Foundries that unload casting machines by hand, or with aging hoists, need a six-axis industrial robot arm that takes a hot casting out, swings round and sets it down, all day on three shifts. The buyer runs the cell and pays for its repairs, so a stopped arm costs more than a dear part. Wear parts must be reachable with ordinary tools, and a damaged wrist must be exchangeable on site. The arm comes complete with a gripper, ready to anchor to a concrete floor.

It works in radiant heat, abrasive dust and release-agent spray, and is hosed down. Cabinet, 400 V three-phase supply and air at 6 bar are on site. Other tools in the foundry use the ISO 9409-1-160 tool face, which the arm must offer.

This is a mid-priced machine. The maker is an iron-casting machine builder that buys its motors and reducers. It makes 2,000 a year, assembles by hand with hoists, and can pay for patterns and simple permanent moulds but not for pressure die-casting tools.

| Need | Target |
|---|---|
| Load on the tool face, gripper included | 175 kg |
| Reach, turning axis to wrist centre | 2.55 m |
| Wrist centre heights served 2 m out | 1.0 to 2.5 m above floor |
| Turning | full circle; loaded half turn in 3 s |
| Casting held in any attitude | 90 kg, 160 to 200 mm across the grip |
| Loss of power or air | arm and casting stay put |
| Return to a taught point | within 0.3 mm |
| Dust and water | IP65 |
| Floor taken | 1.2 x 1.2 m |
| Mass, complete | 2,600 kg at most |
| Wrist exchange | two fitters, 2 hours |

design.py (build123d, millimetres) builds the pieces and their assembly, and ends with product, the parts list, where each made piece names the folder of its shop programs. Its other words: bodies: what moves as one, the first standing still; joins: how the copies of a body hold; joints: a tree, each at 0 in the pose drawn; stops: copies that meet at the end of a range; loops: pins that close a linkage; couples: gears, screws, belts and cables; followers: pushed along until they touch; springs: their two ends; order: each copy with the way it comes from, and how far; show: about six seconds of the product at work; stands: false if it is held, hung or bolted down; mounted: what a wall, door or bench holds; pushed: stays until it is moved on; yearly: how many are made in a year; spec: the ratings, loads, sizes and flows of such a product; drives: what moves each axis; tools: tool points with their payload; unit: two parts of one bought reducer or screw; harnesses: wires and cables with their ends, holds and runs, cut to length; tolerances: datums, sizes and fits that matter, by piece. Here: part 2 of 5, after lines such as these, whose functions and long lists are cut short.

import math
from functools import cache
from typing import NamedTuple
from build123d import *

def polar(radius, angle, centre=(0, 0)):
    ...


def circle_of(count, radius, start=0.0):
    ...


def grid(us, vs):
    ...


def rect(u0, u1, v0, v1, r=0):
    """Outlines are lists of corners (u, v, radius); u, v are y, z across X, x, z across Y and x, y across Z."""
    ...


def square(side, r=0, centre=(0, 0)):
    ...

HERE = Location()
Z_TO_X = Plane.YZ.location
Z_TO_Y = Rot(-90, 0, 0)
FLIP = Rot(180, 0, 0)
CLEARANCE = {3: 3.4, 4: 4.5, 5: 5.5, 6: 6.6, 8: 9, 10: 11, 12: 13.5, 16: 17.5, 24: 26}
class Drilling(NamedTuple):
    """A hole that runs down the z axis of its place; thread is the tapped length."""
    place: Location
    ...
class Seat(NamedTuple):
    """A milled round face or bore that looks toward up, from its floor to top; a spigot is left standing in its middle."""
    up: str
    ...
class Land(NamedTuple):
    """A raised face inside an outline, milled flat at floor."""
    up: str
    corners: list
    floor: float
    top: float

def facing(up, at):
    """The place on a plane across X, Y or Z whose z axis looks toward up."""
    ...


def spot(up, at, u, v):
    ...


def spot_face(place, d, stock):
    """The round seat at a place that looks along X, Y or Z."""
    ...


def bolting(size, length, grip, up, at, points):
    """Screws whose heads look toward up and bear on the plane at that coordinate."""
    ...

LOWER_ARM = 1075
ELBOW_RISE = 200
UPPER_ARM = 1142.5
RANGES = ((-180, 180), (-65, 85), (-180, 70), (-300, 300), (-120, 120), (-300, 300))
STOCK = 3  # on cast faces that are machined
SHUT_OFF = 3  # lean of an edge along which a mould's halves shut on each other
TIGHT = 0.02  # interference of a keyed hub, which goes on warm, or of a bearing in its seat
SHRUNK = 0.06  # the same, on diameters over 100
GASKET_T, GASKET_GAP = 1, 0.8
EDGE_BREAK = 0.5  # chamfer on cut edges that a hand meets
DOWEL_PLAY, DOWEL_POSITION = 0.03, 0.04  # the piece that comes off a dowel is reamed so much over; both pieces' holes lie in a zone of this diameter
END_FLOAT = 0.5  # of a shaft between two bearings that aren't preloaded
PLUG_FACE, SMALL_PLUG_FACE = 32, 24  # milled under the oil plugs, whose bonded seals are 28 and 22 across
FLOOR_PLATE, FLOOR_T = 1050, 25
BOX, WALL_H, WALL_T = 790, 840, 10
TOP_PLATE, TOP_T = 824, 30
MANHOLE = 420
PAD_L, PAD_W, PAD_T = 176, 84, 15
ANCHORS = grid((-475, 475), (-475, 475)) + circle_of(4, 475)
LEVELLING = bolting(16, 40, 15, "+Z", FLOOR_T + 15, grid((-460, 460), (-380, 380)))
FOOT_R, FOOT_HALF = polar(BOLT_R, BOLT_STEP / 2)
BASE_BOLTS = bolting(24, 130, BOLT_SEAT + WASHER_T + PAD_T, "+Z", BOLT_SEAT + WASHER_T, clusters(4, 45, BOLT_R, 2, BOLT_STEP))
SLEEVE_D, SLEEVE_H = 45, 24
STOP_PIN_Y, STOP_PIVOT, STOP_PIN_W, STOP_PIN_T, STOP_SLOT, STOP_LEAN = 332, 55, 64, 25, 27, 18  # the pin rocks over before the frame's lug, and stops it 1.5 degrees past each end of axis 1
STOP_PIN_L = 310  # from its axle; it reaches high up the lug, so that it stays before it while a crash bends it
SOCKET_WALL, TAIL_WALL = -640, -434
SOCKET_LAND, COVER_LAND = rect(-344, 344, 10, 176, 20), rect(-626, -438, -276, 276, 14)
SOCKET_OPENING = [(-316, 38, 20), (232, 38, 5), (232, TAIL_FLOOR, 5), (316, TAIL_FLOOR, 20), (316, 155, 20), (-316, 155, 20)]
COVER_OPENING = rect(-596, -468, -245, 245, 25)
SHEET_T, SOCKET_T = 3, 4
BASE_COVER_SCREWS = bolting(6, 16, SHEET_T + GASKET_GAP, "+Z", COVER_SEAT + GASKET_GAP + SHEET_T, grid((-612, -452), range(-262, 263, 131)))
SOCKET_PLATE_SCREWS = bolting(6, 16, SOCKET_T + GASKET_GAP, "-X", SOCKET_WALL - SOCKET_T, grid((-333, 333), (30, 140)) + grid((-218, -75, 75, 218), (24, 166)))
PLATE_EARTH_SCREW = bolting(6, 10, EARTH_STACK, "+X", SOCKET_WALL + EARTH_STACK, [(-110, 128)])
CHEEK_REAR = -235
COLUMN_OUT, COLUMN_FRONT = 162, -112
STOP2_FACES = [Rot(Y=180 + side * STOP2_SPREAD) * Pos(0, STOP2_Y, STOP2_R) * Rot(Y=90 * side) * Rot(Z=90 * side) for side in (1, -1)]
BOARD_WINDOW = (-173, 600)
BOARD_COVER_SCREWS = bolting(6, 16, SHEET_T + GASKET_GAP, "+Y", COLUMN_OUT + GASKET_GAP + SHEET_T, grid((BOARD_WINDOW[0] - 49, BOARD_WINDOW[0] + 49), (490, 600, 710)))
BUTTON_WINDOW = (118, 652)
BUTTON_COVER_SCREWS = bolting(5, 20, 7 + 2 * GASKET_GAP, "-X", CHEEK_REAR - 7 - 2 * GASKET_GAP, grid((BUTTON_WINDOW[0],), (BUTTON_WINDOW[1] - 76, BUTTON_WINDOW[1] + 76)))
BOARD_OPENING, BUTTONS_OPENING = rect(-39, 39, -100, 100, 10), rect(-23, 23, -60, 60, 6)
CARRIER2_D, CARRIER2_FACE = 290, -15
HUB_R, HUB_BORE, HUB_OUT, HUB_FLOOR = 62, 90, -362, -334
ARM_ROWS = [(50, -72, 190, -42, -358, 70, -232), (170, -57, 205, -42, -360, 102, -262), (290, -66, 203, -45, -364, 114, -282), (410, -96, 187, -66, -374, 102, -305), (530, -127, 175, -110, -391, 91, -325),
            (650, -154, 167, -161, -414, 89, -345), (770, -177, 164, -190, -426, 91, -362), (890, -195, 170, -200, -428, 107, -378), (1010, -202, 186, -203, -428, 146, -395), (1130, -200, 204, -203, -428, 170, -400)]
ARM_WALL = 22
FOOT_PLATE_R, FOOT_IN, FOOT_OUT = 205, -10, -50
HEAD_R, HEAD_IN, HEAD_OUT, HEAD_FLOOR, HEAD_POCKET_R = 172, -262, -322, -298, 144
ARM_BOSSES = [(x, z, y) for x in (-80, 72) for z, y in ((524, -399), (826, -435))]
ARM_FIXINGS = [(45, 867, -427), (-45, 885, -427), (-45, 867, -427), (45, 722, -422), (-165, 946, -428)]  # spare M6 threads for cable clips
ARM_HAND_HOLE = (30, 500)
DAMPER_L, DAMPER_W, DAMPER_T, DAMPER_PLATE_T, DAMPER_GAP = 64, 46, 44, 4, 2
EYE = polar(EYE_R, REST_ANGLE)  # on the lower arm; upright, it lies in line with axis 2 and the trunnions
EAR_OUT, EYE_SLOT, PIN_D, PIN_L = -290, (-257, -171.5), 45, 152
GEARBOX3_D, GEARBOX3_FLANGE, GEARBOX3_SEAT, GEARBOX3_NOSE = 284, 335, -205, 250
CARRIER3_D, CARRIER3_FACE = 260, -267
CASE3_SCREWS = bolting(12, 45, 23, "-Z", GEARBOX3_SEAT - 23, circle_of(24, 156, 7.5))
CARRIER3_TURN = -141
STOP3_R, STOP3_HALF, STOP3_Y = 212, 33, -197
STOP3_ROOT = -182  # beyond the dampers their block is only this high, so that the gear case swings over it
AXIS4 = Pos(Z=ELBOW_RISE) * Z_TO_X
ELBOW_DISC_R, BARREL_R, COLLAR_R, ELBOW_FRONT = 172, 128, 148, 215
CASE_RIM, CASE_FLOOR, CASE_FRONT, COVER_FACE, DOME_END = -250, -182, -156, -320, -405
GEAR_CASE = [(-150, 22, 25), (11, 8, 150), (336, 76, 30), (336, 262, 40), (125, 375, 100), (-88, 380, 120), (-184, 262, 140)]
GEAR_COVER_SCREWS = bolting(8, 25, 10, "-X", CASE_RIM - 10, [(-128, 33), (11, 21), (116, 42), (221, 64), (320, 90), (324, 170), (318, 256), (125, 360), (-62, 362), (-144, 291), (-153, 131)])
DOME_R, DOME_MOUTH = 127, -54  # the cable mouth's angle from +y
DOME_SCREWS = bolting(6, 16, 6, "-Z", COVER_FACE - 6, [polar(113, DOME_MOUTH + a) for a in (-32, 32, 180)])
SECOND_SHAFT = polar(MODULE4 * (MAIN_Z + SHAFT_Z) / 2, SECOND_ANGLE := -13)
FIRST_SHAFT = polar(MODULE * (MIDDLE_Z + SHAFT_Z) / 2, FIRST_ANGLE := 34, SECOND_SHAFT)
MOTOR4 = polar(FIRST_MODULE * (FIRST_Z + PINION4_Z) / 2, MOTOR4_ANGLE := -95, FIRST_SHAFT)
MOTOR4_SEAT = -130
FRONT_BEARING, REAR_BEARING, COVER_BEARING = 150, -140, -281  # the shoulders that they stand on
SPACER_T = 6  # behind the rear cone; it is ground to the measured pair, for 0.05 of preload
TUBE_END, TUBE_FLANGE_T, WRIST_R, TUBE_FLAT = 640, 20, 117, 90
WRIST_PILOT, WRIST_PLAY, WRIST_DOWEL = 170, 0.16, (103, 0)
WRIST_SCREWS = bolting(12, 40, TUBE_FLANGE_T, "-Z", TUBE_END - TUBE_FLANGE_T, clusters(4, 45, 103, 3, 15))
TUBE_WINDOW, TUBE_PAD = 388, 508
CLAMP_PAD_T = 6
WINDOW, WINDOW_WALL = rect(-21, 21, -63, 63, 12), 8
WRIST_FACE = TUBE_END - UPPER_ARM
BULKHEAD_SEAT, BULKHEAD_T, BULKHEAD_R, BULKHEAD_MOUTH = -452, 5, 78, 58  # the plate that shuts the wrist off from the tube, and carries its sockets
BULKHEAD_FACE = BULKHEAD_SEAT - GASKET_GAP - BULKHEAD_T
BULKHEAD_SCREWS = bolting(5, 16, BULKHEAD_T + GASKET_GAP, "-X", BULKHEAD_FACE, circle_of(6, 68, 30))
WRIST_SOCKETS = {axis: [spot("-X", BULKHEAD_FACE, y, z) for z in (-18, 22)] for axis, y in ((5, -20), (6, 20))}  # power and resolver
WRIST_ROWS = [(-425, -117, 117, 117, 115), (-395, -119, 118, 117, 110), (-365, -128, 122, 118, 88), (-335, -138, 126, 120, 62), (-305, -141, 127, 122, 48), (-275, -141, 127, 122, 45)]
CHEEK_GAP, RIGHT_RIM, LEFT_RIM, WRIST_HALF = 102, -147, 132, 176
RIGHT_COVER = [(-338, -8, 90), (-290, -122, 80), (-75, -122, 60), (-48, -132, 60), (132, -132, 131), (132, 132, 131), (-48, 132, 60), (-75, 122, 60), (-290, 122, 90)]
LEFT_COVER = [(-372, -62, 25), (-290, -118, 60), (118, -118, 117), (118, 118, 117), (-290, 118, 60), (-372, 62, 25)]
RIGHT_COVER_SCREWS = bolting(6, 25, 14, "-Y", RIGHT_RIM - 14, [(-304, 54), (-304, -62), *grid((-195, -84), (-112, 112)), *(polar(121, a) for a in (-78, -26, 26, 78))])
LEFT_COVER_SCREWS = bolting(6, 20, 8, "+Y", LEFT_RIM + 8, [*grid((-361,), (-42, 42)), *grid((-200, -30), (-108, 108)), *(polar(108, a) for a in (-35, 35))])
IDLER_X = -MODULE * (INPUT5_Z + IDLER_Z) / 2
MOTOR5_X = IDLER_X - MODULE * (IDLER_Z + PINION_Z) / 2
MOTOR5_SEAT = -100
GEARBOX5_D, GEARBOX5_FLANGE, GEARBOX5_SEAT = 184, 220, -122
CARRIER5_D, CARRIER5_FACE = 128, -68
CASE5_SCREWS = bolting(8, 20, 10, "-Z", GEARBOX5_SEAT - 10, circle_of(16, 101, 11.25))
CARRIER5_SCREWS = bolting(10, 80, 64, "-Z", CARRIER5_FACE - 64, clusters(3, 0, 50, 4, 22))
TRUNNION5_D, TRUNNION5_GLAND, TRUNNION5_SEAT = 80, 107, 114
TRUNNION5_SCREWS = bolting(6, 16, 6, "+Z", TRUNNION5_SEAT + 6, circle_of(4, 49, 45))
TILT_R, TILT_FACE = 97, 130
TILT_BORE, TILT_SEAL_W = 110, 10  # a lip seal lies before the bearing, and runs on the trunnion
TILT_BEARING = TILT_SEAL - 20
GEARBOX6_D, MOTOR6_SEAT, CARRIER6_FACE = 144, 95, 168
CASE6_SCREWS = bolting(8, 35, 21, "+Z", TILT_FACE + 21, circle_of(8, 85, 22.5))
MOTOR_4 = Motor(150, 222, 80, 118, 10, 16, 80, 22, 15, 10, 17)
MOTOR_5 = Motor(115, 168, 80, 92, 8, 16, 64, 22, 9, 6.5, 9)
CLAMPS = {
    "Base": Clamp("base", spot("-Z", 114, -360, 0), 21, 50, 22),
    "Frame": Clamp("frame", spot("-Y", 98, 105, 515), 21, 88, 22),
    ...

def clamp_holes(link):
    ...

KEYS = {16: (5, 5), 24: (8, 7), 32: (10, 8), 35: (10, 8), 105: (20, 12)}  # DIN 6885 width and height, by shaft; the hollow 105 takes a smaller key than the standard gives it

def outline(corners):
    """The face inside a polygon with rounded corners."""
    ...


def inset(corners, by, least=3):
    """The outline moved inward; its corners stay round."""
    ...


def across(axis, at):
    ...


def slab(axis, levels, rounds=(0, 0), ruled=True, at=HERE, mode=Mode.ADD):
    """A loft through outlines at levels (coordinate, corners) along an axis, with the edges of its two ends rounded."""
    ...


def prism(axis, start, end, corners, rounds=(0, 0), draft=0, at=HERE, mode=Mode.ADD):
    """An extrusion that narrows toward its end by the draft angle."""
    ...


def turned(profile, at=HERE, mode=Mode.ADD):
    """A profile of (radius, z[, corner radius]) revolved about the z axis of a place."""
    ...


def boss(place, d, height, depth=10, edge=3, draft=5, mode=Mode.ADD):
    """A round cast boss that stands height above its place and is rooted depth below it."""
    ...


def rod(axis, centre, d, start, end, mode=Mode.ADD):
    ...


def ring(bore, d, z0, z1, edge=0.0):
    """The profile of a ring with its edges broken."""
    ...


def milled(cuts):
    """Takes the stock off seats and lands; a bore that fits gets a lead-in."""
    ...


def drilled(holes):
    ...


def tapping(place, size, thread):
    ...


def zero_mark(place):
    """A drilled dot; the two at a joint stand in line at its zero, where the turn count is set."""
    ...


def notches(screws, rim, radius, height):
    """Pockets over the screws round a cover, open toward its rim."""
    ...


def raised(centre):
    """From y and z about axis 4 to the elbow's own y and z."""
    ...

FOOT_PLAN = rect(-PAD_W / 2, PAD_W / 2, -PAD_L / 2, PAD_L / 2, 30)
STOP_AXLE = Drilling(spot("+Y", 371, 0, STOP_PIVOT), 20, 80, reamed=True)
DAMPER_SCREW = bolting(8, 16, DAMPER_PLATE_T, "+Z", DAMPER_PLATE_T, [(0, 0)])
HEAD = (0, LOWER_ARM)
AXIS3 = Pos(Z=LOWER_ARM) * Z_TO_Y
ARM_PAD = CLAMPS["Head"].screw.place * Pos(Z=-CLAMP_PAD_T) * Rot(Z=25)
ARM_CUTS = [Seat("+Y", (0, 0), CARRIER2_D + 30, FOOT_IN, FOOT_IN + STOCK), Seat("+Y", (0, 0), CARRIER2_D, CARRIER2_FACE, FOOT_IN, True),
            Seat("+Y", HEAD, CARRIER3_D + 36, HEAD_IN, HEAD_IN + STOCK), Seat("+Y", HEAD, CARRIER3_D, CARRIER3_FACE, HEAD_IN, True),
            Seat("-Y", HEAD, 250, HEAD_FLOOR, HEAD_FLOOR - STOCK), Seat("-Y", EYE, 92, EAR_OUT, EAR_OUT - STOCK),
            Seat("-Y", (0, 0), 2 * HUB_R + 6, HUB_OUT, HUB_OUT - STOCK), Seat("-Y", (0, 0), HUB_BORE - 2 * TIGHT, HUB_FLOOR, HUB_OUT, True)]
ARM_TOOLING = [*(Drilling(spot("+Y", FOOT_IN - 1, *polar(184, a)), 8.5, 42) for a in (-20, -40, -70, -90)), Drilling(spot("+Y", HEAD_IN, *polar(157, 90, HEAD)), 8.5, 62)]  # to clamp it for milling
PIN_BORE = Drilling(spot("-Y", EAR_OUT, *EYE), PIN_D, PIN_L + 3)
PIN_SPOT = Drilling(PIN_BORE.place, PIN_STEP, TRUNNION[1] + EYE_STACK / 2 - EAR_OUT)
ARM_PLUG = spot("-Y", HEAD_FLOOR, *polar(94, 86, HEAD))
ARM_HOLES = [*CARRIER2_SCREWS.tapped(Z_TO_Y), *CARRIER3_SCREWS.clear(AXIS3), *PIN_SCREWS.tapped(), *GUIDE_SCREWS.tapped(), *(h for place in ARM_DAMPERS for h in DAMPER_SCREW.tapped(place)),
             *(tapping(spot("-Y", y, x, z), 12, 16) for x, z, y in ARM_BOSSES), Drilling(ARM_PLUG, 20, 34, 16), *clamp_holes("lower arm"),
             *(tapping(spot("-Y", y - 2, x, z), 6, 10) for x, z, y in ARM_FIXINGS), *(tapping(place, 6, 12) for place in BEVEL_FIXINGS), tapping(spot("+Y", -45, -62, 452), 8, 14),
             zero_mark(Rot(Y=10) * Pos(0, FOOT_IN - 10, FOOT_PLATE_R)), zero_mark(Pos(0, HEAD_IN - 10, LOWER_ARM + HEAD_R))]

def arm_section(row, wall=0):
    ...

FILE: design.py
@cache
def lower_arm_outside():
    with BuildPart() as body:
        slab("Z", [(row[0], arm_section(row)) for row in ARM_ROWS], ruled=False)
        prism("X", -230, 230, [(-440, 975, 0), (HEAD_OUT + 1, 1072, 30), (HEAD_OUT + 1, 1200, 0), (-440, 1200, 0)], mode=Mode.SUBTRACT)  # the box runs out into the head
        for side in (-1, 1):
            prism("Y", -450, -150, [(side * 206, 985, 0), (side * 160, 1135, 0), (side * 260, 1135, 0)], mode=Mode.SUBTRACT)
        rod("Y", HEAD, 2 * (HEAD_R + 10), HEAD_IN - 1, -150, Mode.SUBTRACT)  # room for gearbox 3
        prism("X", -230, 230, [(-150, 880, 0), (-206, 935, 40), (HEAD_IN - 2, 1030, 40), (HEAD_IN - 2, 1200, 0), (-150, 1200, 0)], mode=Mode.SUBTRACT)
        rod("Y", HEAD, 2 * (STOP3_R + 50), STOP3_Y - DAMPER_W / 2 - 4, -150, Mode.SUBTRACT)
        turned([(0, HEAD_OUT), (HEAD_R, HEAD_OUT, 12), (HEAD_R, HEAD_IN, 4), (146, HEAD_IN), (144, HEAD_IN + STOCK), (0, HEAD_IN + STOCK)], AXIS3)
        for top, reach in ((STOP3_ROOT, 58), (STOP3_Y + DAMPER_W / 2, DAMPER_L / 2)):
            prism("Y", -240, top, rect(-STOP3_HALF, STOP3_HALF, -reach, DAMPER_L / 2 + 1, 4), (0, 3), at=Pos(Z=LOWER_ARM - STOP3_R))
        # foot, with the stop lugs, the hub of the second bearing and the fork for the balancer's eye
        turned([(0, -64), (151, -64, 8), (156, FOOT_OUT), (FOOT_PLATE_R, FOOT_OUT, 6), (FOOT_PLATE_R, FOOT_IN - 1, 4), (158, FOOT_IN - 1), (156, FOOT_IN + STOCK), (0, FOOT_IN + STOCK)], Z_TO_Y)
        for face, limit in zip(STOP2_FACES, RANGES[1]):
            prism("X", -29, 29, [(-90, 0, 0), (DAMPER_W / 2 + 2, 0, 3), (DAMPER_W / 2, 26, 12), (-60, 100, 0), (-120, 80, 0)], at=Rot(Y=-limit) * face)
        prism("Y", HUB_FLOOR + 4, HUB_OUT + 5, [(-HUB_R, 90, 0), (-HUB_R, -HUB_R, HUB_R - 1), (HUB_R, -HUB_R, HUB_R - 1), (HUB_R, 90, 0)])
        boss(spot("-Y", HUB_OUT, 0, 0), 2 * HUB_R - 4, STOCK, edge=0)
        prism("Y", FOOT_OUT + 5, EAR_OUT + 2, [(-22, 190, 0), (-42, 190, 0), (-85, 70, 120), (-212, -6, 50), (-172, -112, 50), (-62, -45, 20), (-40, 55, 0)], (0, 8))
        boss(spot("-Y", EAR_OUT, *EYE), 82, STOCK, edge=0)
        for x, z, y in ARM_BOSSES:
            boss(spot("-Y", y, x, z), 32, 0, depth=20)
        for x, z, y in ARM_FIXINGS:
            boss(spot("-Y", y, x, z), 14, 2, edge=1)
        for x in (-62, 90):
            boss(spot("+Y", -45, x, 452), 28, 0, depth=50, draft=3)
        prism("Y", -165, -112, rect(-85, 100, 588, 612, 10), (0, 4), draft=3)
        for x in (-73, 88):  # the rib's raised ends
            boss(spot("+Y", -106, x, 600), 22, 0, depth=40, draft=3)
        prism("Z", -20, 0, rect(-42, 42, -36, 36, 12), at=ARM_PAD)
        boss(CLAMPS["Head media"].screw.place, 18, 0, depth=14, edge=1)
    return body.part


@cache
def lower_arm_room():
    with BuildPart() as room:
        slab("Z", [(row[0] - 4 * (row is ARM_ROWS[0]), arm_section(row, ARM_WALL)) for row in ARM_ROWS], ruled=False)
        prism("X", -230, 230, [(-440, 945, 0), (-280, 1075, 0), (-150, 1075, 0), (-150, 1200, 0), (-440, 1200, 0)], mode=Mode.SUBTRACT)
        turned([(0, HEAD_FLOOR - 6), (200, HEAD_FLOOR - 6, 20), (208, -246, 12), (272, -246, 30), (365, -160), (0, -160)], AXIS3, Mode.SUBTRACT)
        prism("Y", -67, -118, [(-30, 75, 0), (-186, -16, 28), (-161, -80, 28), (-30, 0, 0)])  # pocket behind the eye pin
        with BuildPart():  # the head's pocket, with a pad under each group of screws and under the oil plug
            turned([(0, -470), (HEAD_POCKET_R + 3, -470), (HEAD_POCKET_R, HEAD_FLOOR - STOCK, 8), (124, HEAD_FLOOR - STOCK), (122, HEAD_FLOOR + 3), (55, HEAD_FLOOR + 3), (52, HEAD_FLOOR + 10, 4), (0, HEAD_FLOOR + 10)], AXIS3)
            for p in circle_of(3, 112, CARRIER3_TURN):
                boss(AXIS3 * Pos(*p, HEAD_FLOOR) * FLIP, 126, STOCK, depth=12, edge=0, mode=Mode.SUBTRACT)
            boss(ARM_PLUG, PLUG_FACE + 6, STOCK, edge=0, mode=Mode.SUBTRACT)
        turned([(0, -400), (HUB_BORE / 2 - STOCK, -400), (HUB_BORE / 2 - STOCK, HUB_FLOOR - STOCK), (39, HUB_FLOOR - STOCK), (39, -300), (0, -300)], Z_TO_Y)
        rod("Y", ARM_HAND_HOLE, 104, -160, -40)
        for name in ("Foot", "Head", "Head media"):
            boss(CLAMPS[name].seat, 22, 0, depth=22, edge=1, mode=Mode.SUBTRACT)
        prism("Y", *EYE_SLOT, [(-300, -160, 0), (-30, -160, 0), (-30, 16, 0), (-58, 16, 4), (-110, 100, 0), (-300, 100, 0)])
        for place, relief, d, face in ((Z_TO_Y, 90, CARRIER2_D, CARRIER2_FACE), (AXIS3, 70, CARRIER3_D, CARRIER3_FACE)):  # the gearboxes' seats, relieved inside the bolt rings
            turned([(0, face - 3), (relief, face - 3), (relief + 1, face + STOCK), (d / 2 - STOCK, face + STOCK), (d / 2 - STOCK, face + 20), (0, face + 20)], place)
    return room.part


def make_lower_arm():
    with BuildPart() as arm:
        add(lower_arm_outside())
        add(lower_arm_room(), mode=Mode.SUBTRACT)
        milled(ARM_CUTS)
        drilled([PIN_BORE, PIN_SPOT, *ARM_TOOLING, *ARM_HOLES])
    return arm.part


# ---------------------------------------------------------------- elbow housing, gear cover and dome

MOTOR4_AT = AXIS4 * Pos(*MOTOR4, MOTOR4_SEAT)
BRACKET_SEAT = ELBOW_RISE + BARREL_R + 6
BRACKET_SCREWS = bolting(8, 16, 5, "+Z", BRACKET_SEAT + 5, grid((-100, 80), (28,)))
ELBOW_PLUG = spot("+Y", -97, -52, -138)
ELBOW_PAD, ELBOW_PAD_FACE = rect(-26, 44, -151, -129, 10), -95  # for the calibration tool
SHAFT_SEATS = [(SECOND_SHAFT, 52, 15), (FIRST_SHAFT, 47, 14)]  # centre, diameter, depth
ELBOW_CUTS = [Seat("-Y", (0, 0), 2 * ELBOW_DISC_R + 8, GEARBOX3_SEAT, GEARBOX3_SEAT - STOCK), Seat("-Y", (0, 0), GEARBOX3_D, GEARBOX3_SEAT + 20, GEARBOX3_SEAT, True), Seat("-Y", (0, 0), GEARBOX3_NOSE, -107, -134, True),
              Land("-X", inset(GEAR_CASE, -8), CASE_RIM, CASE_RIM - STOCK), Seat("-X", (0, ELBOW_RISE), 196, CASE_FLOOR + 4, CASE_FLOOR - STOCK), Seat("-X", (0, ELBOW_RISE), 170 - 2 * TIGHT, REAR_BEARING, CASE_FLOOR + 4, True),
              *(Seat("-X", raised(shaft), d, CASE_FLOOR - STOCK - 1, CASE_RIM) for shaft, d in (((0, 0), 317), (FIRST_SHAFT, 123))),  # the walls that the wheels run close to
              *(cut for shaft, d, floor in SHAFT_SEATS for cut in (Seat("-X", raised(shaft), d + 14, CASE_FLOOR, CASE_FLOOR - STOCK), Seat("-X", raised(shaft), d, CASE_FLOOR + floor, CASE_FLOOR, True),
                                                                   Seat("-X", raised(shaft), 38, CASE_FLOOR + floor + 2, CASE_FLOOR + floor))),
              Seat("+X", (0, ELBOW_RISE), 2 * COLLAR_R + 8, ELBOW_FRONT, ELBOW_FRONT + STOCK), Seat("+X", (0, ELBOW_RISE), 200 - 2 * TIGHT, FRONT_BEARING, ELBOW_FRONT, True),
              Land("+X", square(156, 0, raised(MOTOR4)), MOTOR4_SEAT, MOTOR4_SEAT + STOCK), Seat("+X", raised(MOTOR4), MOTOR_4.pilot, MOTOR4_SEAT - 8, MOTOR4_SEAT, True), spot_face(ELBOW_PLUG, PLUG_FACE + 6, STOCK)]
COVER_DOWELS = [(270, 74), (222, 309)]
ELBOW_HOLES = [*CASE3_SCREWS.tapped(Z_TO_Y), *GEAR_COVER_SCREWS.tapped(), *MOTOR_4.screws.tapped(MOTOR4_AT), *BRACKET_SCREWS.tapped(), Drilling(ELBOW_PLUG, 20, 41, 16), *clamp_holes("elbow"),
               *(tapping(spot("+Y", ELBOW_PAD_FACE, x, -140), 8, 12) for x in (-11, 32)),
               *(Drilling(spot("-X", CASE_RIM, *p), 8, 18, reamed=True) for p in COVER_DOWELS), zero_mark(Pos(0, GEARBOX3_SEAT + 8, ELBOW_DISC_R - 2)), zero_mark(AXIS4 * Pos(119, 0, ELBOW_FRONT))]


@cache
def elbow_outside():
    with BuildPart() as body:
        turned([(0, -170), (BARREL_R + 10, -170), (BARREL_R, -140, 30), (BARREL_R, 130, 10), (COLLAR_R, 142, 8), (COLLAR_R, ELBOW_FRONT + STOCK, 8), (0, ELBOW_FRONT + STOCK)], AXIS4)
        prism("Y", -156, -100, [(-246, 14, 5), (-150, -80, 0), (150, 70, 0), (135, 215, 30), (-246, 215, 5)], (12, 0))  # web
        prism("X", -160, 135, [(-150, 80, 0), (-60, 80, 0), (-60, 290, 0), (-100, 272, 40), (-150, 205, 30)], (0, 8))
        prism("Y", -100, 140, rect(-100, 100, 0, 96, 14), mode=Mode.SUBTRACT)  # room for motor 3
        turned([(0, GEARBOX3_SEAT - STOCK), (ELBOW_DISC_R - 2, GEARBOX3_SEAT - STOCK), (ELBOW_DISC_R - 2, -168, 3), (ELBOW_DISC_R + 4, -162, 3), (ELBOW_DISC_R + 2, -100, 14), (0, -100)], Z_TO_Y)
        prism("Y", -102, ELBOW_PAD_FACE, ELBOW_PAD, (0, 1.5))
        boss(ELBOW_PLUG, PLUG_FACE, STOCK, edge=0)
        with BuildPart(mode=Mode.SUBTRACT):  # the pocket in the disc's rim
            turned([(ELBOW_DISC_R - 6, -148, 4), (ELBOW_DISC_R - 6, -118, 4), (ELBOW_DISC_R + 8, -115), (ELBOW_DISC_R + 8, -152)], Z_TO_Y)
            prism("Y", -160, -100, [(0, 0, 0), (*polar(260, -142), 0), (*polar(260, -92), 0)], mode=Mode.INTERSECT)
        prism("Y", -200, -165, rect(ELBOW_DISC_R - 6, ELBOW_DISC_R + 1, -3, 3, 2), at=Rot(Y=125))  # and the rib beside it
        prism("X", 150, 208, rect(-62, 62, ELBOW_RISE + 110, ELBOW_RISE + COLLAR_R + 1, 8), (4, 4))  # the pad on the collar
        prism("X", CASE_RIM - STOCK, CASE_FRONT, GEAR_CASE, (0, 16), draft=1.5)
        prism("X", CASE_FRONT - 10, MOTOR4_SEAT + STOCK, square(146, 14, raised(MOTOR4)))
        # the lug that meets a damper just past each end of axis 3
        reach = STOP3_HALF + DAMPER_T + DAMPER_GAP
        faces = [[(Rot(Y=-limit) * Pos(side * reach, 0, -r)).position for r in (140, STOP3_R + DAMPER_L / 2 + 2)] for side, limit in zip((-1, 1), RANGES[2])]
        crown = (faces[0][1] + faces[1][1]).normalized() * faces[0][1].length
        with BuildPart():
            prism("Y", STOP3_Y - DAMPER_W / 2, -154, [(p.X, p.Z, r) for p, r in zip((*faces[0], crown, *faces[1][::-1]), (0, 2, 60, 2, 0))])
            rod("Y", (0, 0), 2 * ELBOW_DISC_R + 12, -230, GEARBOX3_SEAT + 1, Mode.SUBTRACT)
        for place in BRACKET_SCREWS.places():
            boss(place * Pos(Z=-BRACKET_SCREWS.grip), 40, 0, depth=24)
        for clamp in CLAMPS.values():
            if clamp.link == "elbow":
                boss(clamp.seat, 24, 0, depth=14, edge=1)
    return body.part


@cache
def elbow_room():
    with BuildPart() as room:
        prism("X", -164, 122, [(-139, 100, 14), (104, 100, 100), (104, 304, 100), (-52, 304, 80), (-139, 190, 30)], (6, 6))  # the barrel is cored out into the web
        turned([(0, -150), (163, -150), (163, -116, 8), (148, -110), (148, -76, 8), (0, -76)], Z_TO_Y, Mode.SUBTRACT)
        prism("Y", -150, 140, rect(-118, 130, 0, 116, 20), mode=Mode.SUBTRACT)
        turned([(0, -170), (112, -170), (112, -112, 8), (0, -112)], AXIS4, Mode.SUBTRACT)
        prism("X", CASE_RIM - 40, CASE_FLOOR - STOCK, inset(GEAR_CASE, 21), (0, 5))
        turned([(0, CASE_RIM - 40), (158, CASE_RIM - 40), (157, CASE_FLOOR - STOCK + 0.5, 3), (82, CASE_FLOOR - STOCK + 0.5), (82, REAR_BEARING - STOCK), (76, REAR_BEARING - STOCK), (76, -118), (88, -100), (88, FRONT_BEARING + STOCK),
                (97, FRONT_BEARING + STOCK), (97, 260), (0, 260)], AXIS4)
        turned([(0, -240), (GEARBOX3_D / 2 - STOCK, -240), (GEARBOX3_D / 2 - STOCK, GEARBOX3_SEAT + 18), (145, GEARBOX3_SEAT + 18), (145, -134, 5), (GEARBOX3_NOSE / 2 - STOCK, -134), (GEARBOX3_NOSE / 2 - STOCK, -108), (128, -108), (128, -95), (0, -95)], Z_TO_Y)
        rod("X", raised(MOTOR4), 56, -200, -100)
    return room.part


def make_elbow_housing():
    with BuildPart() as housing:
        add(elbow_outside())
        add(elbow_room(), mode=Mode.SUBTRACT)
        milled(ELBOW_CUTS)
        drilled(ELBOW_HOLES)
    return housing.part


DOME_LAND = 190  # under the dome; the cover lies on it for milling
COVER_PLUGS = [spot("-X", COVER_FACE - 1, 165, 278), spot("-X", COVER_FACE + 14, -90, 80)]
GEAR_COVER_CUTS = [Land("+X", inset(GEAR_CASE, -8), CASE_RIM - GASKET_GAP, CASE_RIM + STOCK),
                   *(cut for shaft, d, _ in SHAFT_SEATS for cut in (Seat("+X", raised(shaft), d + 22, -268, -265), Seat("+X", raised(shaft), d, COVER_BEARING - END_FLOAT, -268, True))),
                   Seat("+X", (0, ELBOW_RISE), 146, -294, -291), Seat("+X", (0, ELBOW_RISE), 120, -306, -294, True), Seat("-X", (0, ELBOW_RISE), DOME_LAND + 4, COVER_FACE - 1, COVER_FACE - STOCK),
                   spot_face(COVER_PLUGS[0], PLUG_FACE + 10, 2), spot_face(COVER_PLUGS[1], PLUG_FACE, 2)]
GEAR_COVER_HOLES = [*GEAR_COVER_SCREWS.clear(), *DOME_SCREWS.tapped(AXIS4, short=True), *(Drilling(p, 20, 36, 30) for p in COVER_PLUGS), *(Drilling(spot("+X", CASE_RIM, *p), 8 + DOWEL_PLAY, 14, reamed=True) for p in COVER_DOWELS)]

@cache
def gear_cover_casting():
    with BuildPart() as body:
        prism("X", CASE_RIM + STOCK, CASE_RIM - 10, GEAR_CASE, draft=2)
        slab("X", [(CASE_RIM - 9, inset(GEAR_CASE, 6, 20)), (CASE_RIM - 40, inset(GEAR_CASE, 10, 20)), (COVER_FACE, inset(GEAR_CASE, 42, 20))], (0, 8))
        notches(GEAR_COVER_SCREWS, across("X", CASE_RIM - 10) * outline(GEAR_CASE), 9, 62)
        slab("X", [(CASE_RIM + STOCK, inset(GEAR_CASE, 25, 12)), (CASE_RIM - 38, inset(GEAR_CASE, 29, 12)), (COVER_FACE + 10, inset(GEAR_CASE, 48, 12))], (0, 5), mode=Mode.SUBTRACT)
        for shaft, d, _ in SHAFT_SEATS:
            boss(spot("+X", -265, *raised(shaft)), d + 16, 0, depth=48, edge=0, draft=3)
            boss(spot("-X", -265, *raised(shaft)), min(d - 12, 42), 42, depth=1, draft=2, mode=Mode.SUBTRACT)
        boss(spot("+X", -291, 0, ELBOW_RISE), 140, 0, depth=22, edge=0)
        for p in DOME_SCREWS.places(AXIS4):  # round the dome's blind holes
            boss(spot("+X", COVER_FACE + 21, p.position.Y, p.position.Z), 16, 0, depth=13)
        for plug in COVER_PLUGS:
            boss(plug * FLIP, 47, 20, depth=plug.position.X - COVER_FACE - 8)
        boss(COVER_PLUGS[0], PLUG_FACE + 4, 2, depth=6, edge=0, draft=12)
        turned([(0, 2), (19, 2, 2), (23, 20), (0, 20)], COVER_PLUGS[1], Mode.SUBTRACT)
        boss(spot("-X", COVER_FACE, 105, 302), 14, 2, depth=2, edge=1)  # datum pad
        boss(spot("-X", COVER_FACE, 0, ELBOW_RISE), DOME_LAND, STOCK, depth=2, edge=0)
        turned([(0, COVER_FACE - STOCK), (51, COVER_FACE - STOCK), (52.5, -290), (0, -290)], AXIS4, Mode.SUBTRACT)
    return body.part


def make_gear_cover():
    with BuildPart() as cover:
        add(gear_cover_casting())
        milled(GEAR_COVER_CUTS)
        drilled(GEAR_COVER_HOLES)
    return cover.part


DOME_CUTS = [Seat("+Z", (0, 0), 2 * DOME_R + 30, COVER_FACE, COVER_FACE + 2)]
DOME_SCALLOP = [(103, -11, 8), (140, -34, 0), (140, 34, 0), (103, 11, 8)]
DOME_SCALLOPS = [Rot(Z=math.degrees(math.atan2(place.position.Y, place.position.X))) for place in DOME_SCREWS.places()]


@cache
def dome_room():
    with BuildPart() as room:
        turned([(0, COVER_FACE + 2), (DOME_R - 6, COVER_FACE + 2), (DOME_R - 9, -370, 12), (68, DOME_END + 8, 10), (0, DOME_END + 8)])
        for place in DOME_SCALLOPS:
            prism("Z", COVER_FACE + 2, DOME_END, inset(DOME_SCALLOP, -5), draft=-2, at=place, mode=Mode.SUBTRACT)
        prism("Z", COVER_FACE + 2, -379, rect(50, 150, -29, 29, 10), (0, 6), draft=SHUT_OFF, at=Rot(Z=DOME_MOUTH))
    return room.part


@cache
def dome_casting():
    with BuildPart() as body:
        turned([(0, COVER_FACE + 2), (DOME_R + 2.5, COVER_FACE + 2), (DOME_R + 2, COVER_FACE - 5, 1.5), (DOME_R - 0.5, COVER_FACE - 5), (DOME_R - 3, -374, 16), (70, DOME_END, 10), (59, DOME_END), (56, DOME_END + 3), (0, DOME_END + 3)])
        prism("Z", COVER_FACE + 2, -386, rect(60, DOME_R + 8, -35, 35, 9), (0, 6), draft=2, at=Rot(Z=DOME_MOUTH))
        for place in DOME_SCALLOPS:
            prism("Z", COVER_FACE - DOME_SCREWS.grip, DOME_END, DOME_SCALLOP, draft=-2, at=place, mode=Mode.SUBTRACT)
        add(dome_room(), mode=Mode.SUBTRACT)
    return body.part


def make_cable_dome():
    with BuildPart() as dome:
        add(dome_casting())
        milled(DOME_CUTS)
        drilled(DOME_SCREWS.clear())
    return dome.part


# ---------------------------------------------------------------- upper arm tube; z along axis 4, x to the robot's left

TUBE_REAR, TUBE_BORE = -312, 72
TUBE_SHAFT = [(46.5, TUBE_REAR), (47.5, TUBE_REAR + 1), (47.5, -250), (48.5, -250), (50, -248.5), (50, -232), (48, -232), (48, -227), (51.5, -227), ((105 + SHRUNK) / 2, -226), ((105 + SHRUNK) / 2, -177), (54, -177), (54.99, -176), (54.99, REAR_BEARING + SPACER_T), (62, REAR_BEARING + SPACER_T),
              (62, 142), (65 + TIGHT / 2, 150), (65 + TIGHT / 2, FRONT_BEARING + 45), (84, FRONT_BEARING + 45), (85, FRONT_BEARING + 46), (85, ELBOW_FRONT + 3)]  # seal land, M100 x 2, wheel seat, bearing seats, seal land
TUBE_SKIN = [(112, ELBOW_FRONT), (112, 232, 6), (101, 246, 20), (90, 335, 300), (87, TUBE_END - TUBE_FLANGE_T - STOCK, 3), (WRIST_R, TUBE_END - TUBE_FLANGE_T - STOCK)]
TUBE_PAD_AT = spot("-X", -TUBE_FLAT, 0, TUBE_PAD) * Rot(Z=90)
TUBE_HOLES = [*WRIST_SCREWS.clear(), Drilling(Pos(*WRIST_DOWEL, TUBE_END), 8, 15, reamed=True), *clamp_holes("tube"), zero_mark(spot("+X", 112, 0, 224))]
MAIN_KEY = (-203, 40)  # middle and length


@cache
def tube_outside():
    with BuildPart() as body:
        turned([(0, TUBE_REAR - STOCK), (52, TUBE_REAR - STOCK), (58, -180), (58, -146), (65, -137), (65, 138), (68, 146), (68, FRONT_BEARING + 42), (88, FRONT_BEARING + 42), (88, ELBOW_FRONT), *TUBE_SKIN,
                (WRIST_R, TUBE_END + STOCK), (88, TUBE_END + STOCK), (88, TUBE_END + 9), (0, TUBE_END + 9)])
        for side in (-1, 1):
            prism("X", side * 70, side * TUBE_FLAT, rect(-44, 44, 262, 590, 20), (0, 4), draft=20)
            prism("X", side * TUBE_FLAT, side * 102, rect(-60, 60, 300, 590), draft=-45, mode=Mode.SUBTRACT)
    return body.part


@cache
def tube_room():
    with BuildPart() as room:
        turned([(0, TUBE_REAR - 60), (TUBE_BORE / 2, TUBE_REAR - 60), (TUBE_BORE / 2, -130), (45, -100), (45, 205, 30), (76, 275, 40), (73, 600), (73, TUBE_END + 70), (0, TUBE_END + 70)])
        prism("X", -60, -130, WINDOW, at=Pos(Z=TUBE_WINDOW))
        prism("X", -60, WINDOW_WALL - TUBE_FLAT, inset(WINDOW, -4), at=Pos(Z=TUBE_WINDOW))
        prism("X", -80, -68, rect(-45, 45, TUBE_PAD - 30, TUBE_PAD + 30), mode=Mode.SUBTRACT)
    return room.part


def keyseat(shaft, middle, length):
    """DIN 6885 A seat, on the +x side of a shaft along z."""
    width, height = KEYS[shaft]
    prism("X", shaft / 2 - 0.6 * height, shaft / 2 + 1, rect(-width / 2, width / 2, middle - length / 2, middle + length / 2, width / 2), mode=Mode.SUBTRACT)


def make_upper_arm_tube():
    with BuildPart() as tube:
        add(tube_outside())
        add(tube_room(), mode=Mode.SUBTRACT)
        turned([(0, TUBE_REAR), *TUBE_SHAFT, (130, ELBOW_FRONT + 3), (130, TUBE_REAR - 10), (0, TUBE_REAR - 10)], mode=Mode.SUBTRACT)
        pilot = (WRIST_PILOT - WRIST_PLAY) / 2
        turned([(0, TUBE_END + 6), (pilot - 1, TUBE_END + 6), (pilot, TUBE_END + 5), (pilot, TUBE_END), (130, TUBE_END), (130, TUBE_END + 20), (0, TUBE_END + 20)], mode=Mode.SUBTRACT)
        turned(ring(184, 260, TUBE_END - TUBE_FLANGE_T - 5, TUBE_END - TUBE_FLANGE_T), mode=Mode.SUBTRACT)
        keyseat(105, *MAIN_KEY)
        drilled(TUBE_HOLES)
    return tube.part


# ---------------------------------------------------------------- wrist fork, its covers, and the tilt body

MOTOR5_AT = Z_TO_Y * Pos(MOTOR5_X, 0, MOTOR5_SEAT)
GEAR5_ROOM = [(-290, -45, 25), (-200, -100, 60), (102, -102, 100), (102, 102, 100), (-200, 100, 60), (-290, 45, 25)]
GEAR5_POCKET = [*GEAR5_ROOM[:2], (-70, -100, 60), (-45, -109, 60), (109, -109, 108), (109, 109, 108), (-45, 109, 60), (-70, 100, 60), *GEAR5_ROOM[-2:]]
FORK_CUTS = [Land("-Y", rect(-350, 142, -142, 142), RIGHT_RIM, RIGHT_RIM - STOCK), Seat("-Y", (0, 0), GEARBOX5_FLANGE + 3, GEARBOX5_SEAT, RIGHT_RIM), Seat("-Y", (0, 0), GEARBOX5_D, -CHEEK_GAP + 1, GEARBOX5_SEAT, True),
             Land("+Y", rect(-384, 130, -130, 130), LEFT_RIM, LEFT_RIM + STOCK), Seat("+Y", (0, 0), 120, TRUNNION5_SEAT, TRUNNION5_SEAT + STOCK), Seat("+Y", (0, 0), TRUNNION5_D, CHEEK_GAP - 1, TRUNNION5_SEAT, True),
             Seat("+Y", (MOTOR5_X, 0), 156, MOTOR5_SEAT, MOTOR5_SEAT + STOCK), Seat("+Y", (MOTOR5_X, 0), MOTOR_5.pilot, MOTOR5_SEAT - 8, MOTOR5_SEAT, True)]
IDLER_PIN_HOLE = Drilling(spot("-Y", RIGHT_RIM, IDLER_X, 0), 18, 30, reamed=True)
FLANGE_EDGE = [(WRIST_R - EDGE_BREAK, WRIST_FACE), (WRIST_R + 2, WRIST_FACE + 2 + EDGE_BREAK), (WRIST_R + 2, WRIST_FACE)]
FORK_HOLES = [*WRIST_SCREWS.tapped(Pos(X=-UPPER_ARM) * Z_TO_X), *RIGHT_COVER_SCREWS.tapped(), *LEFT_COVER_SCREWS.tapped(), *CASE5_SCREWS.tapped(Z_TO_Y, short=True), *TRUNNION5_SCREWS.tapped(Z_TO_Y, through=12),
              *MOTOR_5.screws.tapped(MOTOR5_AT), *BULKHEAD_SCREWS.tapped(through=12), IDLER_PIN_HOLE, Drilling(spot("-X", WRIST_FACE, *WRIST_DOWEL), 8, 14, reamed=True), *clamp_holes("wrist"), zero_mark(spot("+X", 119, CHEEK_GAP + 13, 0))]


@cache
def fork_outside():
    with BuildPart() as body:
        sections = [(x, rect(right, left, -half, half, r)) for x, right, left, half, r in WRIST_ROWS]
        slab("X", sections, ruled=False)
        prism("X", WRIST_FACE - STOCK, *sections[0])
        prism("X", -110, *sections[-1])
        prism("Y", -CHEEK_GAP, CHEEK_GAP, [(-204, -140, 0), (-122, 0, 60), (-204, 140, 0), (0, 140, 0), (0, -140, 0)], mode=Mode.SUBTRACT)  # the tilt body's swing
        prism("Y", RIGHT_RIM - STOCK, -CHEEK_GAP, inset(RIGHT_COVER, -1), (0, 8))
        prism("Y", LEFT_RIM + STOCK, CHEEK_GAP, inset(LEFT_COVER, -1), (0, 8))
        prism("Y", CHEEK_GAP + 9, 60, [(-370, -60, 25), (-290, -112, 60), (-240, -112, 0), (-240, 112, 0), (-290, 112, 60), (-370, 60, 25)])
        boss(spot("-Y", -128, -378, 0), 82, 0, depth=25, edge=4, draft=15)
        boss(CLAMPS["Wrist"].seat, 24, 0, edge=1)
    return body.part


@cache
def fork_room():
    with BuildPart() as room:
        turned([(0, WRIST_FACE - 50), (WRIST_PILOT / 2 - STOCK, WRIST_FACE - 50), (WRIST_PILOT / 2 - STOCK, BULKHEAD_SEAT - STOCK), (BULKHEAD_MOUTH, BULKHEAD_SEAT - STOCK), (BULKHEAD_MOUTH, BULKHEAD_SEAT + 12, 3),
                (100, BULKHEAD_SEAT + 12, 15), (100, -352, 20), (80, -300), (0, -300)], Z_TO_X)
        turned([(0, MOTOR5_SEAT + STOCK), (96, MOTOR5_SEAT + STOCK, 8), (97, 170), (0, 170)], Z_TO_Y * Pos(MOTOR5_X, 0))
        prism("Z", -42, 42, [(-400, 20, 0), (-280, 20, 0), (-280, 150, 0), (-348, 150, 0), (-348, 112, 20), (-400, 80, 20)], (10, 10))  # cable way past motor 5
        prism("Y", 170, TRUNNION5_SEAT + STOCK, inset(LEFT_COVER, 20), (0, 4))
        prism("Y", -180, GEARBOX5_SEAT - STOCK, GEAR5_POCKET, (0, 3))
        boss(spot("-Y", RIGHT_RIM - STOCK, IDLER_X, 0), 27, 0, depth=30, edge=0, draft=12, mode=Mode.SUBTRACT)
        rod("Y", (0, 0), GEARBOX5_D - 2 * STOCK, -140, -90)
        rod("Y", (0, 0), TRUNNION5_D - 2 * STOCK, 90, 140)
        rod("Y", (MOTOR5_X, 0), 56, -140, -90)
    return room.part


def make_wrist_fork():
    with BuildPart() as fork:
        add(fork_outside())
        add(fork_room(), mode=Mode.SUBTRACT)
        milled([Seat("-X", (0, 0), 250, WRIST_FACE, WRIST_FACE - STOCK), Seat("-X", (0, 0), WRIST_PILOT, WRIST_FACE + 8, WRIST_FACE, True), Seat("-X", (0, 0), 2 * BULKHEAD_R + 4, BULKHEAD_SEAT, BULKHEAD_SEAT - STOCK), *FORK_CUTS])
        turned(FLANGE_EDGE, Z_TO_X, Mode.SUBTRACT)
        drilled(FORK_HOLES)
    return fork.part


WRIST_PLUGS = [spot("-Y", -169, -246, 54), spot("-Y", -174, -136, -88)]
RIGHT_COVER_CUTS = [Land("+Y", rect(-350, 142, -142, 142), RIGHT_RIM - GASKET_GAP, RIGHT_RIM + 2), *(spot_face(plug, PLUG_FACE, 7) for plug in WRIST_PLUGS)]
RIGHT_COVER_HOLES = [*RIGHT_COVER_SCREWS.clear(), *(Drilling(p, 20, 30, 25) for p in WRIST_PLUGS)]


@cache
def right_cover_casting():
    with BuildPart() as body:
        prism("Y", RIGHT_RIM + 2, -WRIST_HALF - 3, RIGHT_COVER, (0, 9), draft=5)
        prism("Y", -WRIST_HALF + 1, -190, [(-360, -140, 3), (-191, -140, 3), (-153, 140, 3), (-360, 140, 3)], draft=-20, mode=Mode.SUBTRACT)
        turned([(0, 0), (122, 0), (122, 2), (82, 12, 8), (76, 12), (73, 9), (0, 9)], spot("-Y", -WRIST_HALF + 1, 0, 0))
        prism("Y", RIGHT_RIM + 2, -168, GEAR5_ROOM, (0, 4), draft=3, mode=Mode.SUBTRACT)
        notches(RIGHT_COVER_SCREWS, across("Y", RIGHT_RIM - RIGHT_COVER_SCREWS.grip) * outline(RIGHT_COVER), 7, 30)
        for plug in WRIST_PLUGS:
            boss(plug * FLIP, PLUG_FACE + 8, 11, depth=-0.5, edge=1)
            turned([(0, 2), (13, 2), (14, 12), (0, 12)], plug, Mode.SUBTRACT)
    return body.part


def make_wrist_gear_cover():
    with BuildPart() as cover:
        add(right_cover_casting())
        milled(RIGHT_COVER_CUTS)
        drilled(RIGHT_COVER_HOLES)
    return cover.part


LEFT_COVER_CUTS = [Land("-Y", rect(-384, 130, -130, 130), LEFT_RIM + GASKET_GAP, LEFT_RIM - 2)]
LEFT_CROWN = [(-275, -45, 25), (-235, -88, 40), (90, -88, 87), (90, 88, 87), (-235, 88, 40), (-275, 45, 25)]


@cache
def left_cover_casting():
    with BuildPart() as body:
        slab("Y", [(LEFT_RIM - 2, LEFT_COVER), (LEFT_RIM + 16, inset(LEFT_COVER, 1)), (WRIST_HALF + 6, LEFT_CROWN)], (0, 10))
        slab("Y", [(LEFT_RIM - 2, inset(LEFT_COVER, 20)), (LEFT_RIM + 18, inset(LEFT_COVER, 22)), (WRIST_HALF, inset(LEFT_CROWN, 5))], (0, 5), mode=Mode.SUBTRACT)
        notches(LEFT_COVER_SCREWS, across("Y", LEFT_RIM + LEFT_COVER_SCREWS.grip) * outline(LEFT_COVER), 6.5, 45)
    return body.part


def make_wrist_cable_cover():
    with BuildPart() as cover:
        add(left_cover_casting())
        milled(LEFT_COVER_CUTS)
        drilled(LEFT_COVER_SCREWS.clear())
    return cover.part


TILT_CUTS = [Seat("-Y", (0, 0), 150, CARRIER5_FACE - 4, CARRIER5_FACE - 7), Seat("-Y", (0, 0), CARRIER5_D, CARRIER5_FACE, CARRIER5_FACE - 4, True),
             Seat("+Y", (0, 0), 140, TILT_R, TILT_R + STOCK), Seat("+Y", (0, 0), TILT_BORE - TIGHT, TILT_BEARING, TILT_R, True)]
TILT_HOLES = [*CARRIER5_SCREWS.tapped(Z_TO_Y, through=24), *CASE6_SCREWS.tapped(Z_TO_X), zero_mark(spot("+Y", TILT_R, TILT_FACE - 6, 0))]


@cache
def tilt_outside():
    with BuildPart() as body:
        prism("Y", CARRIER5_FACE, 90, [(-92, -72, 45), (90, -72, 0), (90, 72, 0), (-92, 72, 45)], (8, 14))
        turned([(0, 40), (66, 40), (74, 78, 20), (TILT_R, 88, 8), (TILT_R, TILT_FACE + STOCK), (0, TILT_FACE + STOCK)], Z_TO_X)
        boss(spot("-Y", CARRIER5_FACE - 7, 0, 0), 140, 0, depth=14, edge=0)
        boss(spot("+Y", TILT_R + STOCK, 0, 0), 130, 0, depth=24, edge=0)
    return body.part


@cache
def tilt_room():
    with BuildPart() as room:
        prism("X", -76, 100, rect(-50, 58, -52, 52, 16), (8, 0))
        prism("X", -45, 45, rect(-50, 58, -58, 58, 4), (3, 3))
        rod("X", (0, 0), GEARBOX6_D - 2 * STOCK, MOTOR6_SEAT, 180)
        rod("Y", (0, 0), 98, 40, 140)
    return room.part


def make_tilt_body():
    with BuildPart() as tilt:
        add(tilt_outside())
        add(tilt_room(), mode=Mode.SUBTRACT)
        milled([Seat("+X", (0, 0), 210, TILT_FACE, TILT_FACE + STOCK), Seat("+X", (0, 0), GEARBOX6_D, MOTOR6_SEAT - 2, TILT_FACE, True), *TILT_CUTS])
        drilled(TILT_HOLES)
    return tilt.part


# ---------------------------------------------------------------- plates


class Plate(NamedTuple):
    """A flat blank: its outline, round holes (u, v, d), windows, and the chamfer on both edges of its outline."""
    t: float
    corners: list
    holes: list = []
    windows: list = []
    edge: float = 0


def cut_plate(plate, holes=()):
    with BuildPart() as part:
        with BuildSketch():
            add(outline(plate.corners))
            for u, v, d in plate.holes:
                with Locations((u, v)):
                    Circle(d / 2, mode=Mode.SUBTRACT)
            for window in plate.windows:
                add(outline(window), mode=Mode.SUBTRACT)
        extrude(amount=plate.t)
        if plate.edge:
            chamfer([edge for face in part.faces().filter_by(Plane.XY) for edge in face.outer_wire().edges()], plate.edge)
        if holes:
            drilled(holes)
    return part.part


def holes_for(screws, frame=HERE):
    return [(p.position.X, p.position.Y, CLEARANCE[screws.size]) for p in screws.places(frame.inverse())]


FLOOR_BLANK = Plate(FLOOR_T, square(FLOOR_PLATE, 10), [(0, 0, MANHOLE), *((x, y, 26) for x, y in ANCHORS)], edge=EDGE_BREAK)
FLOOR_HOLES = LEVELLING.tapped(through=FLOOR_T)
WALL_BLANK = Plate(WALL_T, rect(0, BOX - WALL_T, 0, WALL_H), edge=EDGE_BREAK)
TOP_BLANK = Plate(TOP_T, square(TOP_PLATE, 8), [(0, 0, MANHOLE)], edge=EDGE_BREAK)
TOP_HOLES = BASE_BOLTS.tapped(Pos(Z=TOP_T + PAD_T), through=TOP_T)
PAD_BLANK = Plate(PAD_T + 5, FOOT_PLAN, [(0, FOOT_HALF, CLEARANCE[24] + 2), (0, -FOOT_HALF, SLEEVE_D - 2 * STOCK)])  # faced and bored on the welded pedestal
PAD_CUTS = [Land("+Z", inset(FOOT_PLAN, -STOCK), PAD_T, PAD_BLANK.t), Seat("+Z", (0, -FOOT_HALF), SLEEVE_D, -0.5, PAD_T, True)]
BASE_COVER_BLANK = Plate(SHEET_T, COVER_LAND, holes_for(BASE_COVER_SCREWS))
SOCKET_PLATE_AT = facing("+X", SOCKET_WALL - SOCKET_T)
POWER_SOCKET, SIGNAL_SOCKETS, AIR_INLET, SPARE_SOCKETS = (0, 70), grid((130, 190), (85,)), (-150, 85), grid((258,), (48, 122))
SIGNAL_SOCKET_SCREWS = bolting(3, 8, 3, "+Z", 3, grid((-14, 14), (-14, 14)))
POWER_SOCKET_SCREWS = bolting(4, 10, 5, "-X", SOCKET_WALL - SOCKET_T - 5, grid((POWER_SOCKET[0] - 65, POWER_SOCKET[0] + 65), (POWER_SOCKET[1] - 16, POWER_SOCKET[1] + 16)))  # size 24 B bulkhead housing
SOCKET_PLATE_BLANK = Plate(SOCKET_T, rect(-350, 350, 10, 182, 20), [*holes_for(SOCKET_PLATE_SCREWS, SOCKET_PLATE_AT), *((*p, 21) for p in SIGNAL_SOCKETS), (*AIR_INLET, 20.5)],
                           [rect(POWER_SOCKET[0] - 56, POWER_SOCKET[0] + 56, POWER_SOCKET[1] - 18, POWER_SOCKET[1] + 18, 3), *(rect(y - 16, y + 16, z - 28, z + 28, 3) for y, z in SPARE_SOCKETS)])
SOCKET_PLATE_HOLES = [*(h for joint in (POWER_SOCKET_SCREWS, PLATE_EARTH_SCREW) for h in joint.tapped(SOCKET_PLATE_AT.inverse(), through=SOCKET_T)),
                      *(h for p in SIGNAL_SOCKETS for h in SIGNAL_SOCKET_SCREWS.tapped(spot("-Z", 0, *p), through=SOCKET_T))]
BOARD_COVER_AT = spot("-Y", COLUMN_OUT + GASKET_GAP + SHEET_T, *BOARD_WINDOW)
STANDOFF_D, STANDOFF_H, BOARD_T = 4.2, 10, 1.6
MEASURING_BOARD = Plate(BOARD_T, rect(-35, 35, -90, 90), [(x, y, 3.2) for x, y in grid((-29, 29), (-84, 0, 84))])
CELL_AT = (0, 70)
CELL_HOLES = [Drilling(Pos(*CELL_AT, BOARD_T) * Pos(side * 23.2, side * -6), 2.6, BOARD_T + 1) for side in (-1, 1)]  # for the rivets of its AA holder
BRAKE_BOARD = Plate(BOARD_T, rect(-20, 20, -56, 56), [(x, y, 3.2) for x, y in grid((-15, 15), (-51, 51))])
SERIAL_NETS, BRAKE_NETS = ("+24V", "GND", "LINK_A", "LINK_B", "SHIELD"), ("HAND", "RELEASE", "0V", "0V")
BOARD_COVER_BLANK = Plate(SHEET_T, rect(-58, 58, -122, 122, 10), holes_for(BOARD_COVER_SCREWS, BOARD_COVER_AT))
BOARD_COVER_HOLES = [Drilling(Pos(x, y, SHEET_T), STANDOFF_D, SHEET_T + 1) for x, y, _ in MEASURING_BOARD.holes]
BUTTON_PLATE_AT = spot("+X", CHEEK_REAR - GASKET_GAP - 2, *BUTTON_WINDOW)
BUTTONS = grid((-9, 9), (8, 22, 36))
BUTTON_PLATE_BLANK = Plate(2, rect(-31, 31, -88, 88, 14), [*holes_for(BUTTON_COVER_SCREWS, BUTTON_PLATE_AT), *((x, y, 11.5) for x, y in BUTTONS)])
BUTTON_PLATE_HOLES = [Drilling(Pos(x, y, 2), STANDOFF_D, 3) for x, y, _ in BRAKE_BOARD.holes]
GEAR_GASKET_AT, WRIST_GASKET_AT = facing("+X", CASE_RIM - GASKET_T), facing("-Y", RIGHT_RIM)
GEAR_GASKET = Plate(GASKET_T, inset(GEAR_CASE, 1), [*holes_for(GEAR_COVER_SCREWS, GEAR_GASKET_AT), *((*p, 8.5) for p in COVER_DOWELS)], [inset(GEAR_CASE, 24, 12)])
WRIST_GASKET = Plate(GASKET_T, RIGHT_COVER, holes_for(RIGHT_COVER_SCREWS, WRIST_GASKET_AT), [GEAR5_POCKET])
CABLE_GASKET_AT = facing("-Y", LEFT_RIM + GASKET_T)
CABLE_GASKET = Plate(GASKET_T, LEFT_COVER, holes_for(LEFT_COVER_SCREWS, CABLE_GASKET_AT), [inset(LEFT_COVER, 20)])
BOARD_GASKET = BOARD_COVER_BLANK._replace(t=GASKET_T, windows=[BOARD_OPENING])
BUTTON_GASKET = Plate(GASKET_T, BUTTON_PLATE_BLANK.corners, BUTTON_PLATE_BLANK.holes[:2], [BUTTONS_OPENING])
BASE_GASKET = BASE_COVER_BLANK._replace(t=GASKET_T, windows=[COVER_OPENING])
SOCKET_GASKET = Plate(GASKET_T, SOCKET_LAND, holes_for(SOCKET_PLATE_SCREWS, SOCKET_PLATE_AT), [SOCKET_OPENING])
BULKHEAD_AT = facing("+X", BULKHEAD_FACE)
BULKHEAD_BLANK = Plate(BULKHEAD_T, square(2 * BULKHEAD_R, BULKHEAD_R - 1), holes_for(BULKHEAD_SCREWS, BULKHEAD_AT))
BULKHEAD_HOLES = [tapping(BULKHEAD_AT.inverse() * place, 20, BULKHEAD_T + 4) for pair in WRIST_SOCKETS.values() for place in pair]
WRIST_SEAL = BULKHEAD_BLANK._replace(t=GASKET_T, holes=[*BULKHEAD_BLANK.holes, (0, 0, 2 * BULKHEAD_MOUTH)])
DAMPER_PLATE = Plate(DAMPER_PLATE_T, rect(-DAMPER_L / 2, DAMPER_L / 2, -DAMPER_W / 2, DAMPER_W / 2, 6), holes_for(DAMPER_SCREW))
STOP_PIN = Plate(STOP_PIN_T, [(side * x, y, r) for side in (1, -1) for x, y, r in ((STOP_PIN_W / 2, -STOP_PIN_W / 2, 31), (STOP_PIN_W / 2, 130, 60), (14, STOP_PIN_L, 12))[::side]], edge=EDGE_BREAK)
STOP_PIN_HOLES = [Drilling(Pos(Z=STOP_PIN_T), STOP_AXLE.d + 0.25, STOP_PIN_T + 1)]
CLAMP_PAD_BLANK = Plate(CLAMP_PAD_T, rect(-33, 33, -29, 29, 9), [(0, 0, CLEARANCE[8])])


def resolver_nets(axis):
    return "EXC_A", "EXC_B", f"SIN{axis}", "REF", f"COS{axis}", "REF", f"PTC{axis}", "GND", "SHIELD"


def make_floor_plate():
    return cut_plate(FLOOR_BLANK, FLOOR_HOLES)


def make_pedestal_wall():
    return cut_plate(WALL_BLANK)


def make_top_plate():
    return cut_plate(TOP_BLANK, TOP_HOLES)


def make_pedestal_pad():
    with BuildPart() as pad:
        add(cut_plate(PAD_BLANK))
        milled(PAD_CUTS)
    return pad.part


def make_base_cover():
    return cut_plate(BASE_COVER_BLANK)


def make_socket_plate():
    return cut_plate(SOCKET_PLATE_BLANK, SOCKET_PLATE_HOLES)


def make_board_cover():
    return cut_plate(BOARD_COVER_BLANK, BOARD_COVER_HOLES)


def make_button_plate():
    return cut_plate(BUTTON_PLATE_BLANK, BUTTON_PLATE_HOLES)


def make_measuring_board():
    return cut_plate(MEASURING_BOARD, CELL_HOLES)


def make_brake_board():
    return cut_plate(BRAKE_BOARD)


def make_gear_cover_gasket():
    return cut_plate(GEAR_GASKET)


def make_wrist_gasket():
    return cut_plate(WRIST_GASKET)


def make_cable_cover_gasket():
    return cut_plate(CABLE_GASKET)


def make_board_gasket():
    return cut_plate(BOARD_GASKET)


def make_button_gasket():
    return cut_plate(BUTTON_GASKET)


def make_base_gasket():
    return cut_plate(BASE_GASKET)


def make_socket_gasket():
    return cut_plate(SOCKET_GASKET)


def make_wrist_bulkhead():
    return cut_plate(BULKHEAD_BLANK, BULKHEAD_HOLES)


def make_wrist_seal():
    return cut_plate(WRIST_SEAL)


def make_damper_plate():
    return cut_plate(DAMPER_PLATE)


def make_stop_pin():
    return cut_plate(STOP_PIN, STOP_PIN_HOLES)


def make_clamp_pad():
    return cut_plate(CLAMP_PAD_BLANK)


BUTTON_OPENING = rect(-19, 19, -4, 48, 6)
PLUNGER = 4.6  # it ends 0.3 short of its switch
BUTTON_CAP_HOLES = [Drilling(Pos(0, y, 5), CLEARANCE[5], 6) for y in (-76, 76)]


@cache
def button_cap_casting():
    with BuildPart() as cap:
        prism("Z", 0, 5, BUTTON_PLATE_BLANK.corners, draft=3)
        prism("Z", 4, 22, rect(-29, 29, -68, 68, 14), (0, 7), draft=5)
        prism("Z", 0, 18, rect(-25, 25, -64, 64, 10), (0, 4), draft=5, mode=Mode.SUBTRACT)
        prism("Z", 18, 22, BUTTON_OPENING, draft=5, mode=Mode.SUBTRACT)
    return cap.part


def make_button_pad():
    """The rubber skin over the brake buttons; the cap clamps its rim and guards it against knocks."""
    with BuildPart() as pad:
        add(cut_plate(Plate(GASKET_T, BUTTON_PLATE_BLANK.corners, BUTTON_PLATE_BLANK.holes[:2])))
        for at in BUTTONS:
            turned([(0, -3), (3, -3, 1), (3.2, 0), (2, 0), (2, GASKET_T), (1.7, GASKET_T + PLUNGER), (0, GASKET_T + PLUNGER)], Pos(*at))
    return pad.part


def make_button_cap():
    with BuildPart() as cap:
        add(button_cap_casting())
        drilled(BUTTON_CAP_HOLES)
    return cap.part


# The valve bracket stands on the elbow housing; its holes are given as x and z
BRACKET_T, BRACKET_R, BRACKET_Y, BRACKET_TOE, BRACKET_TOP = 5, 6, -14, 48, 578
BRACKET_X = (-138, 102)
BRACKET_WINDOWS = [rect(x - 11, x + 11, 536, 566, 3) for x in (-80, -30)]
BRACKET_EYES = [(70, 552, 24), *((x, z, 9) for x in (-120, 10, 35) for z in (520, 555))]
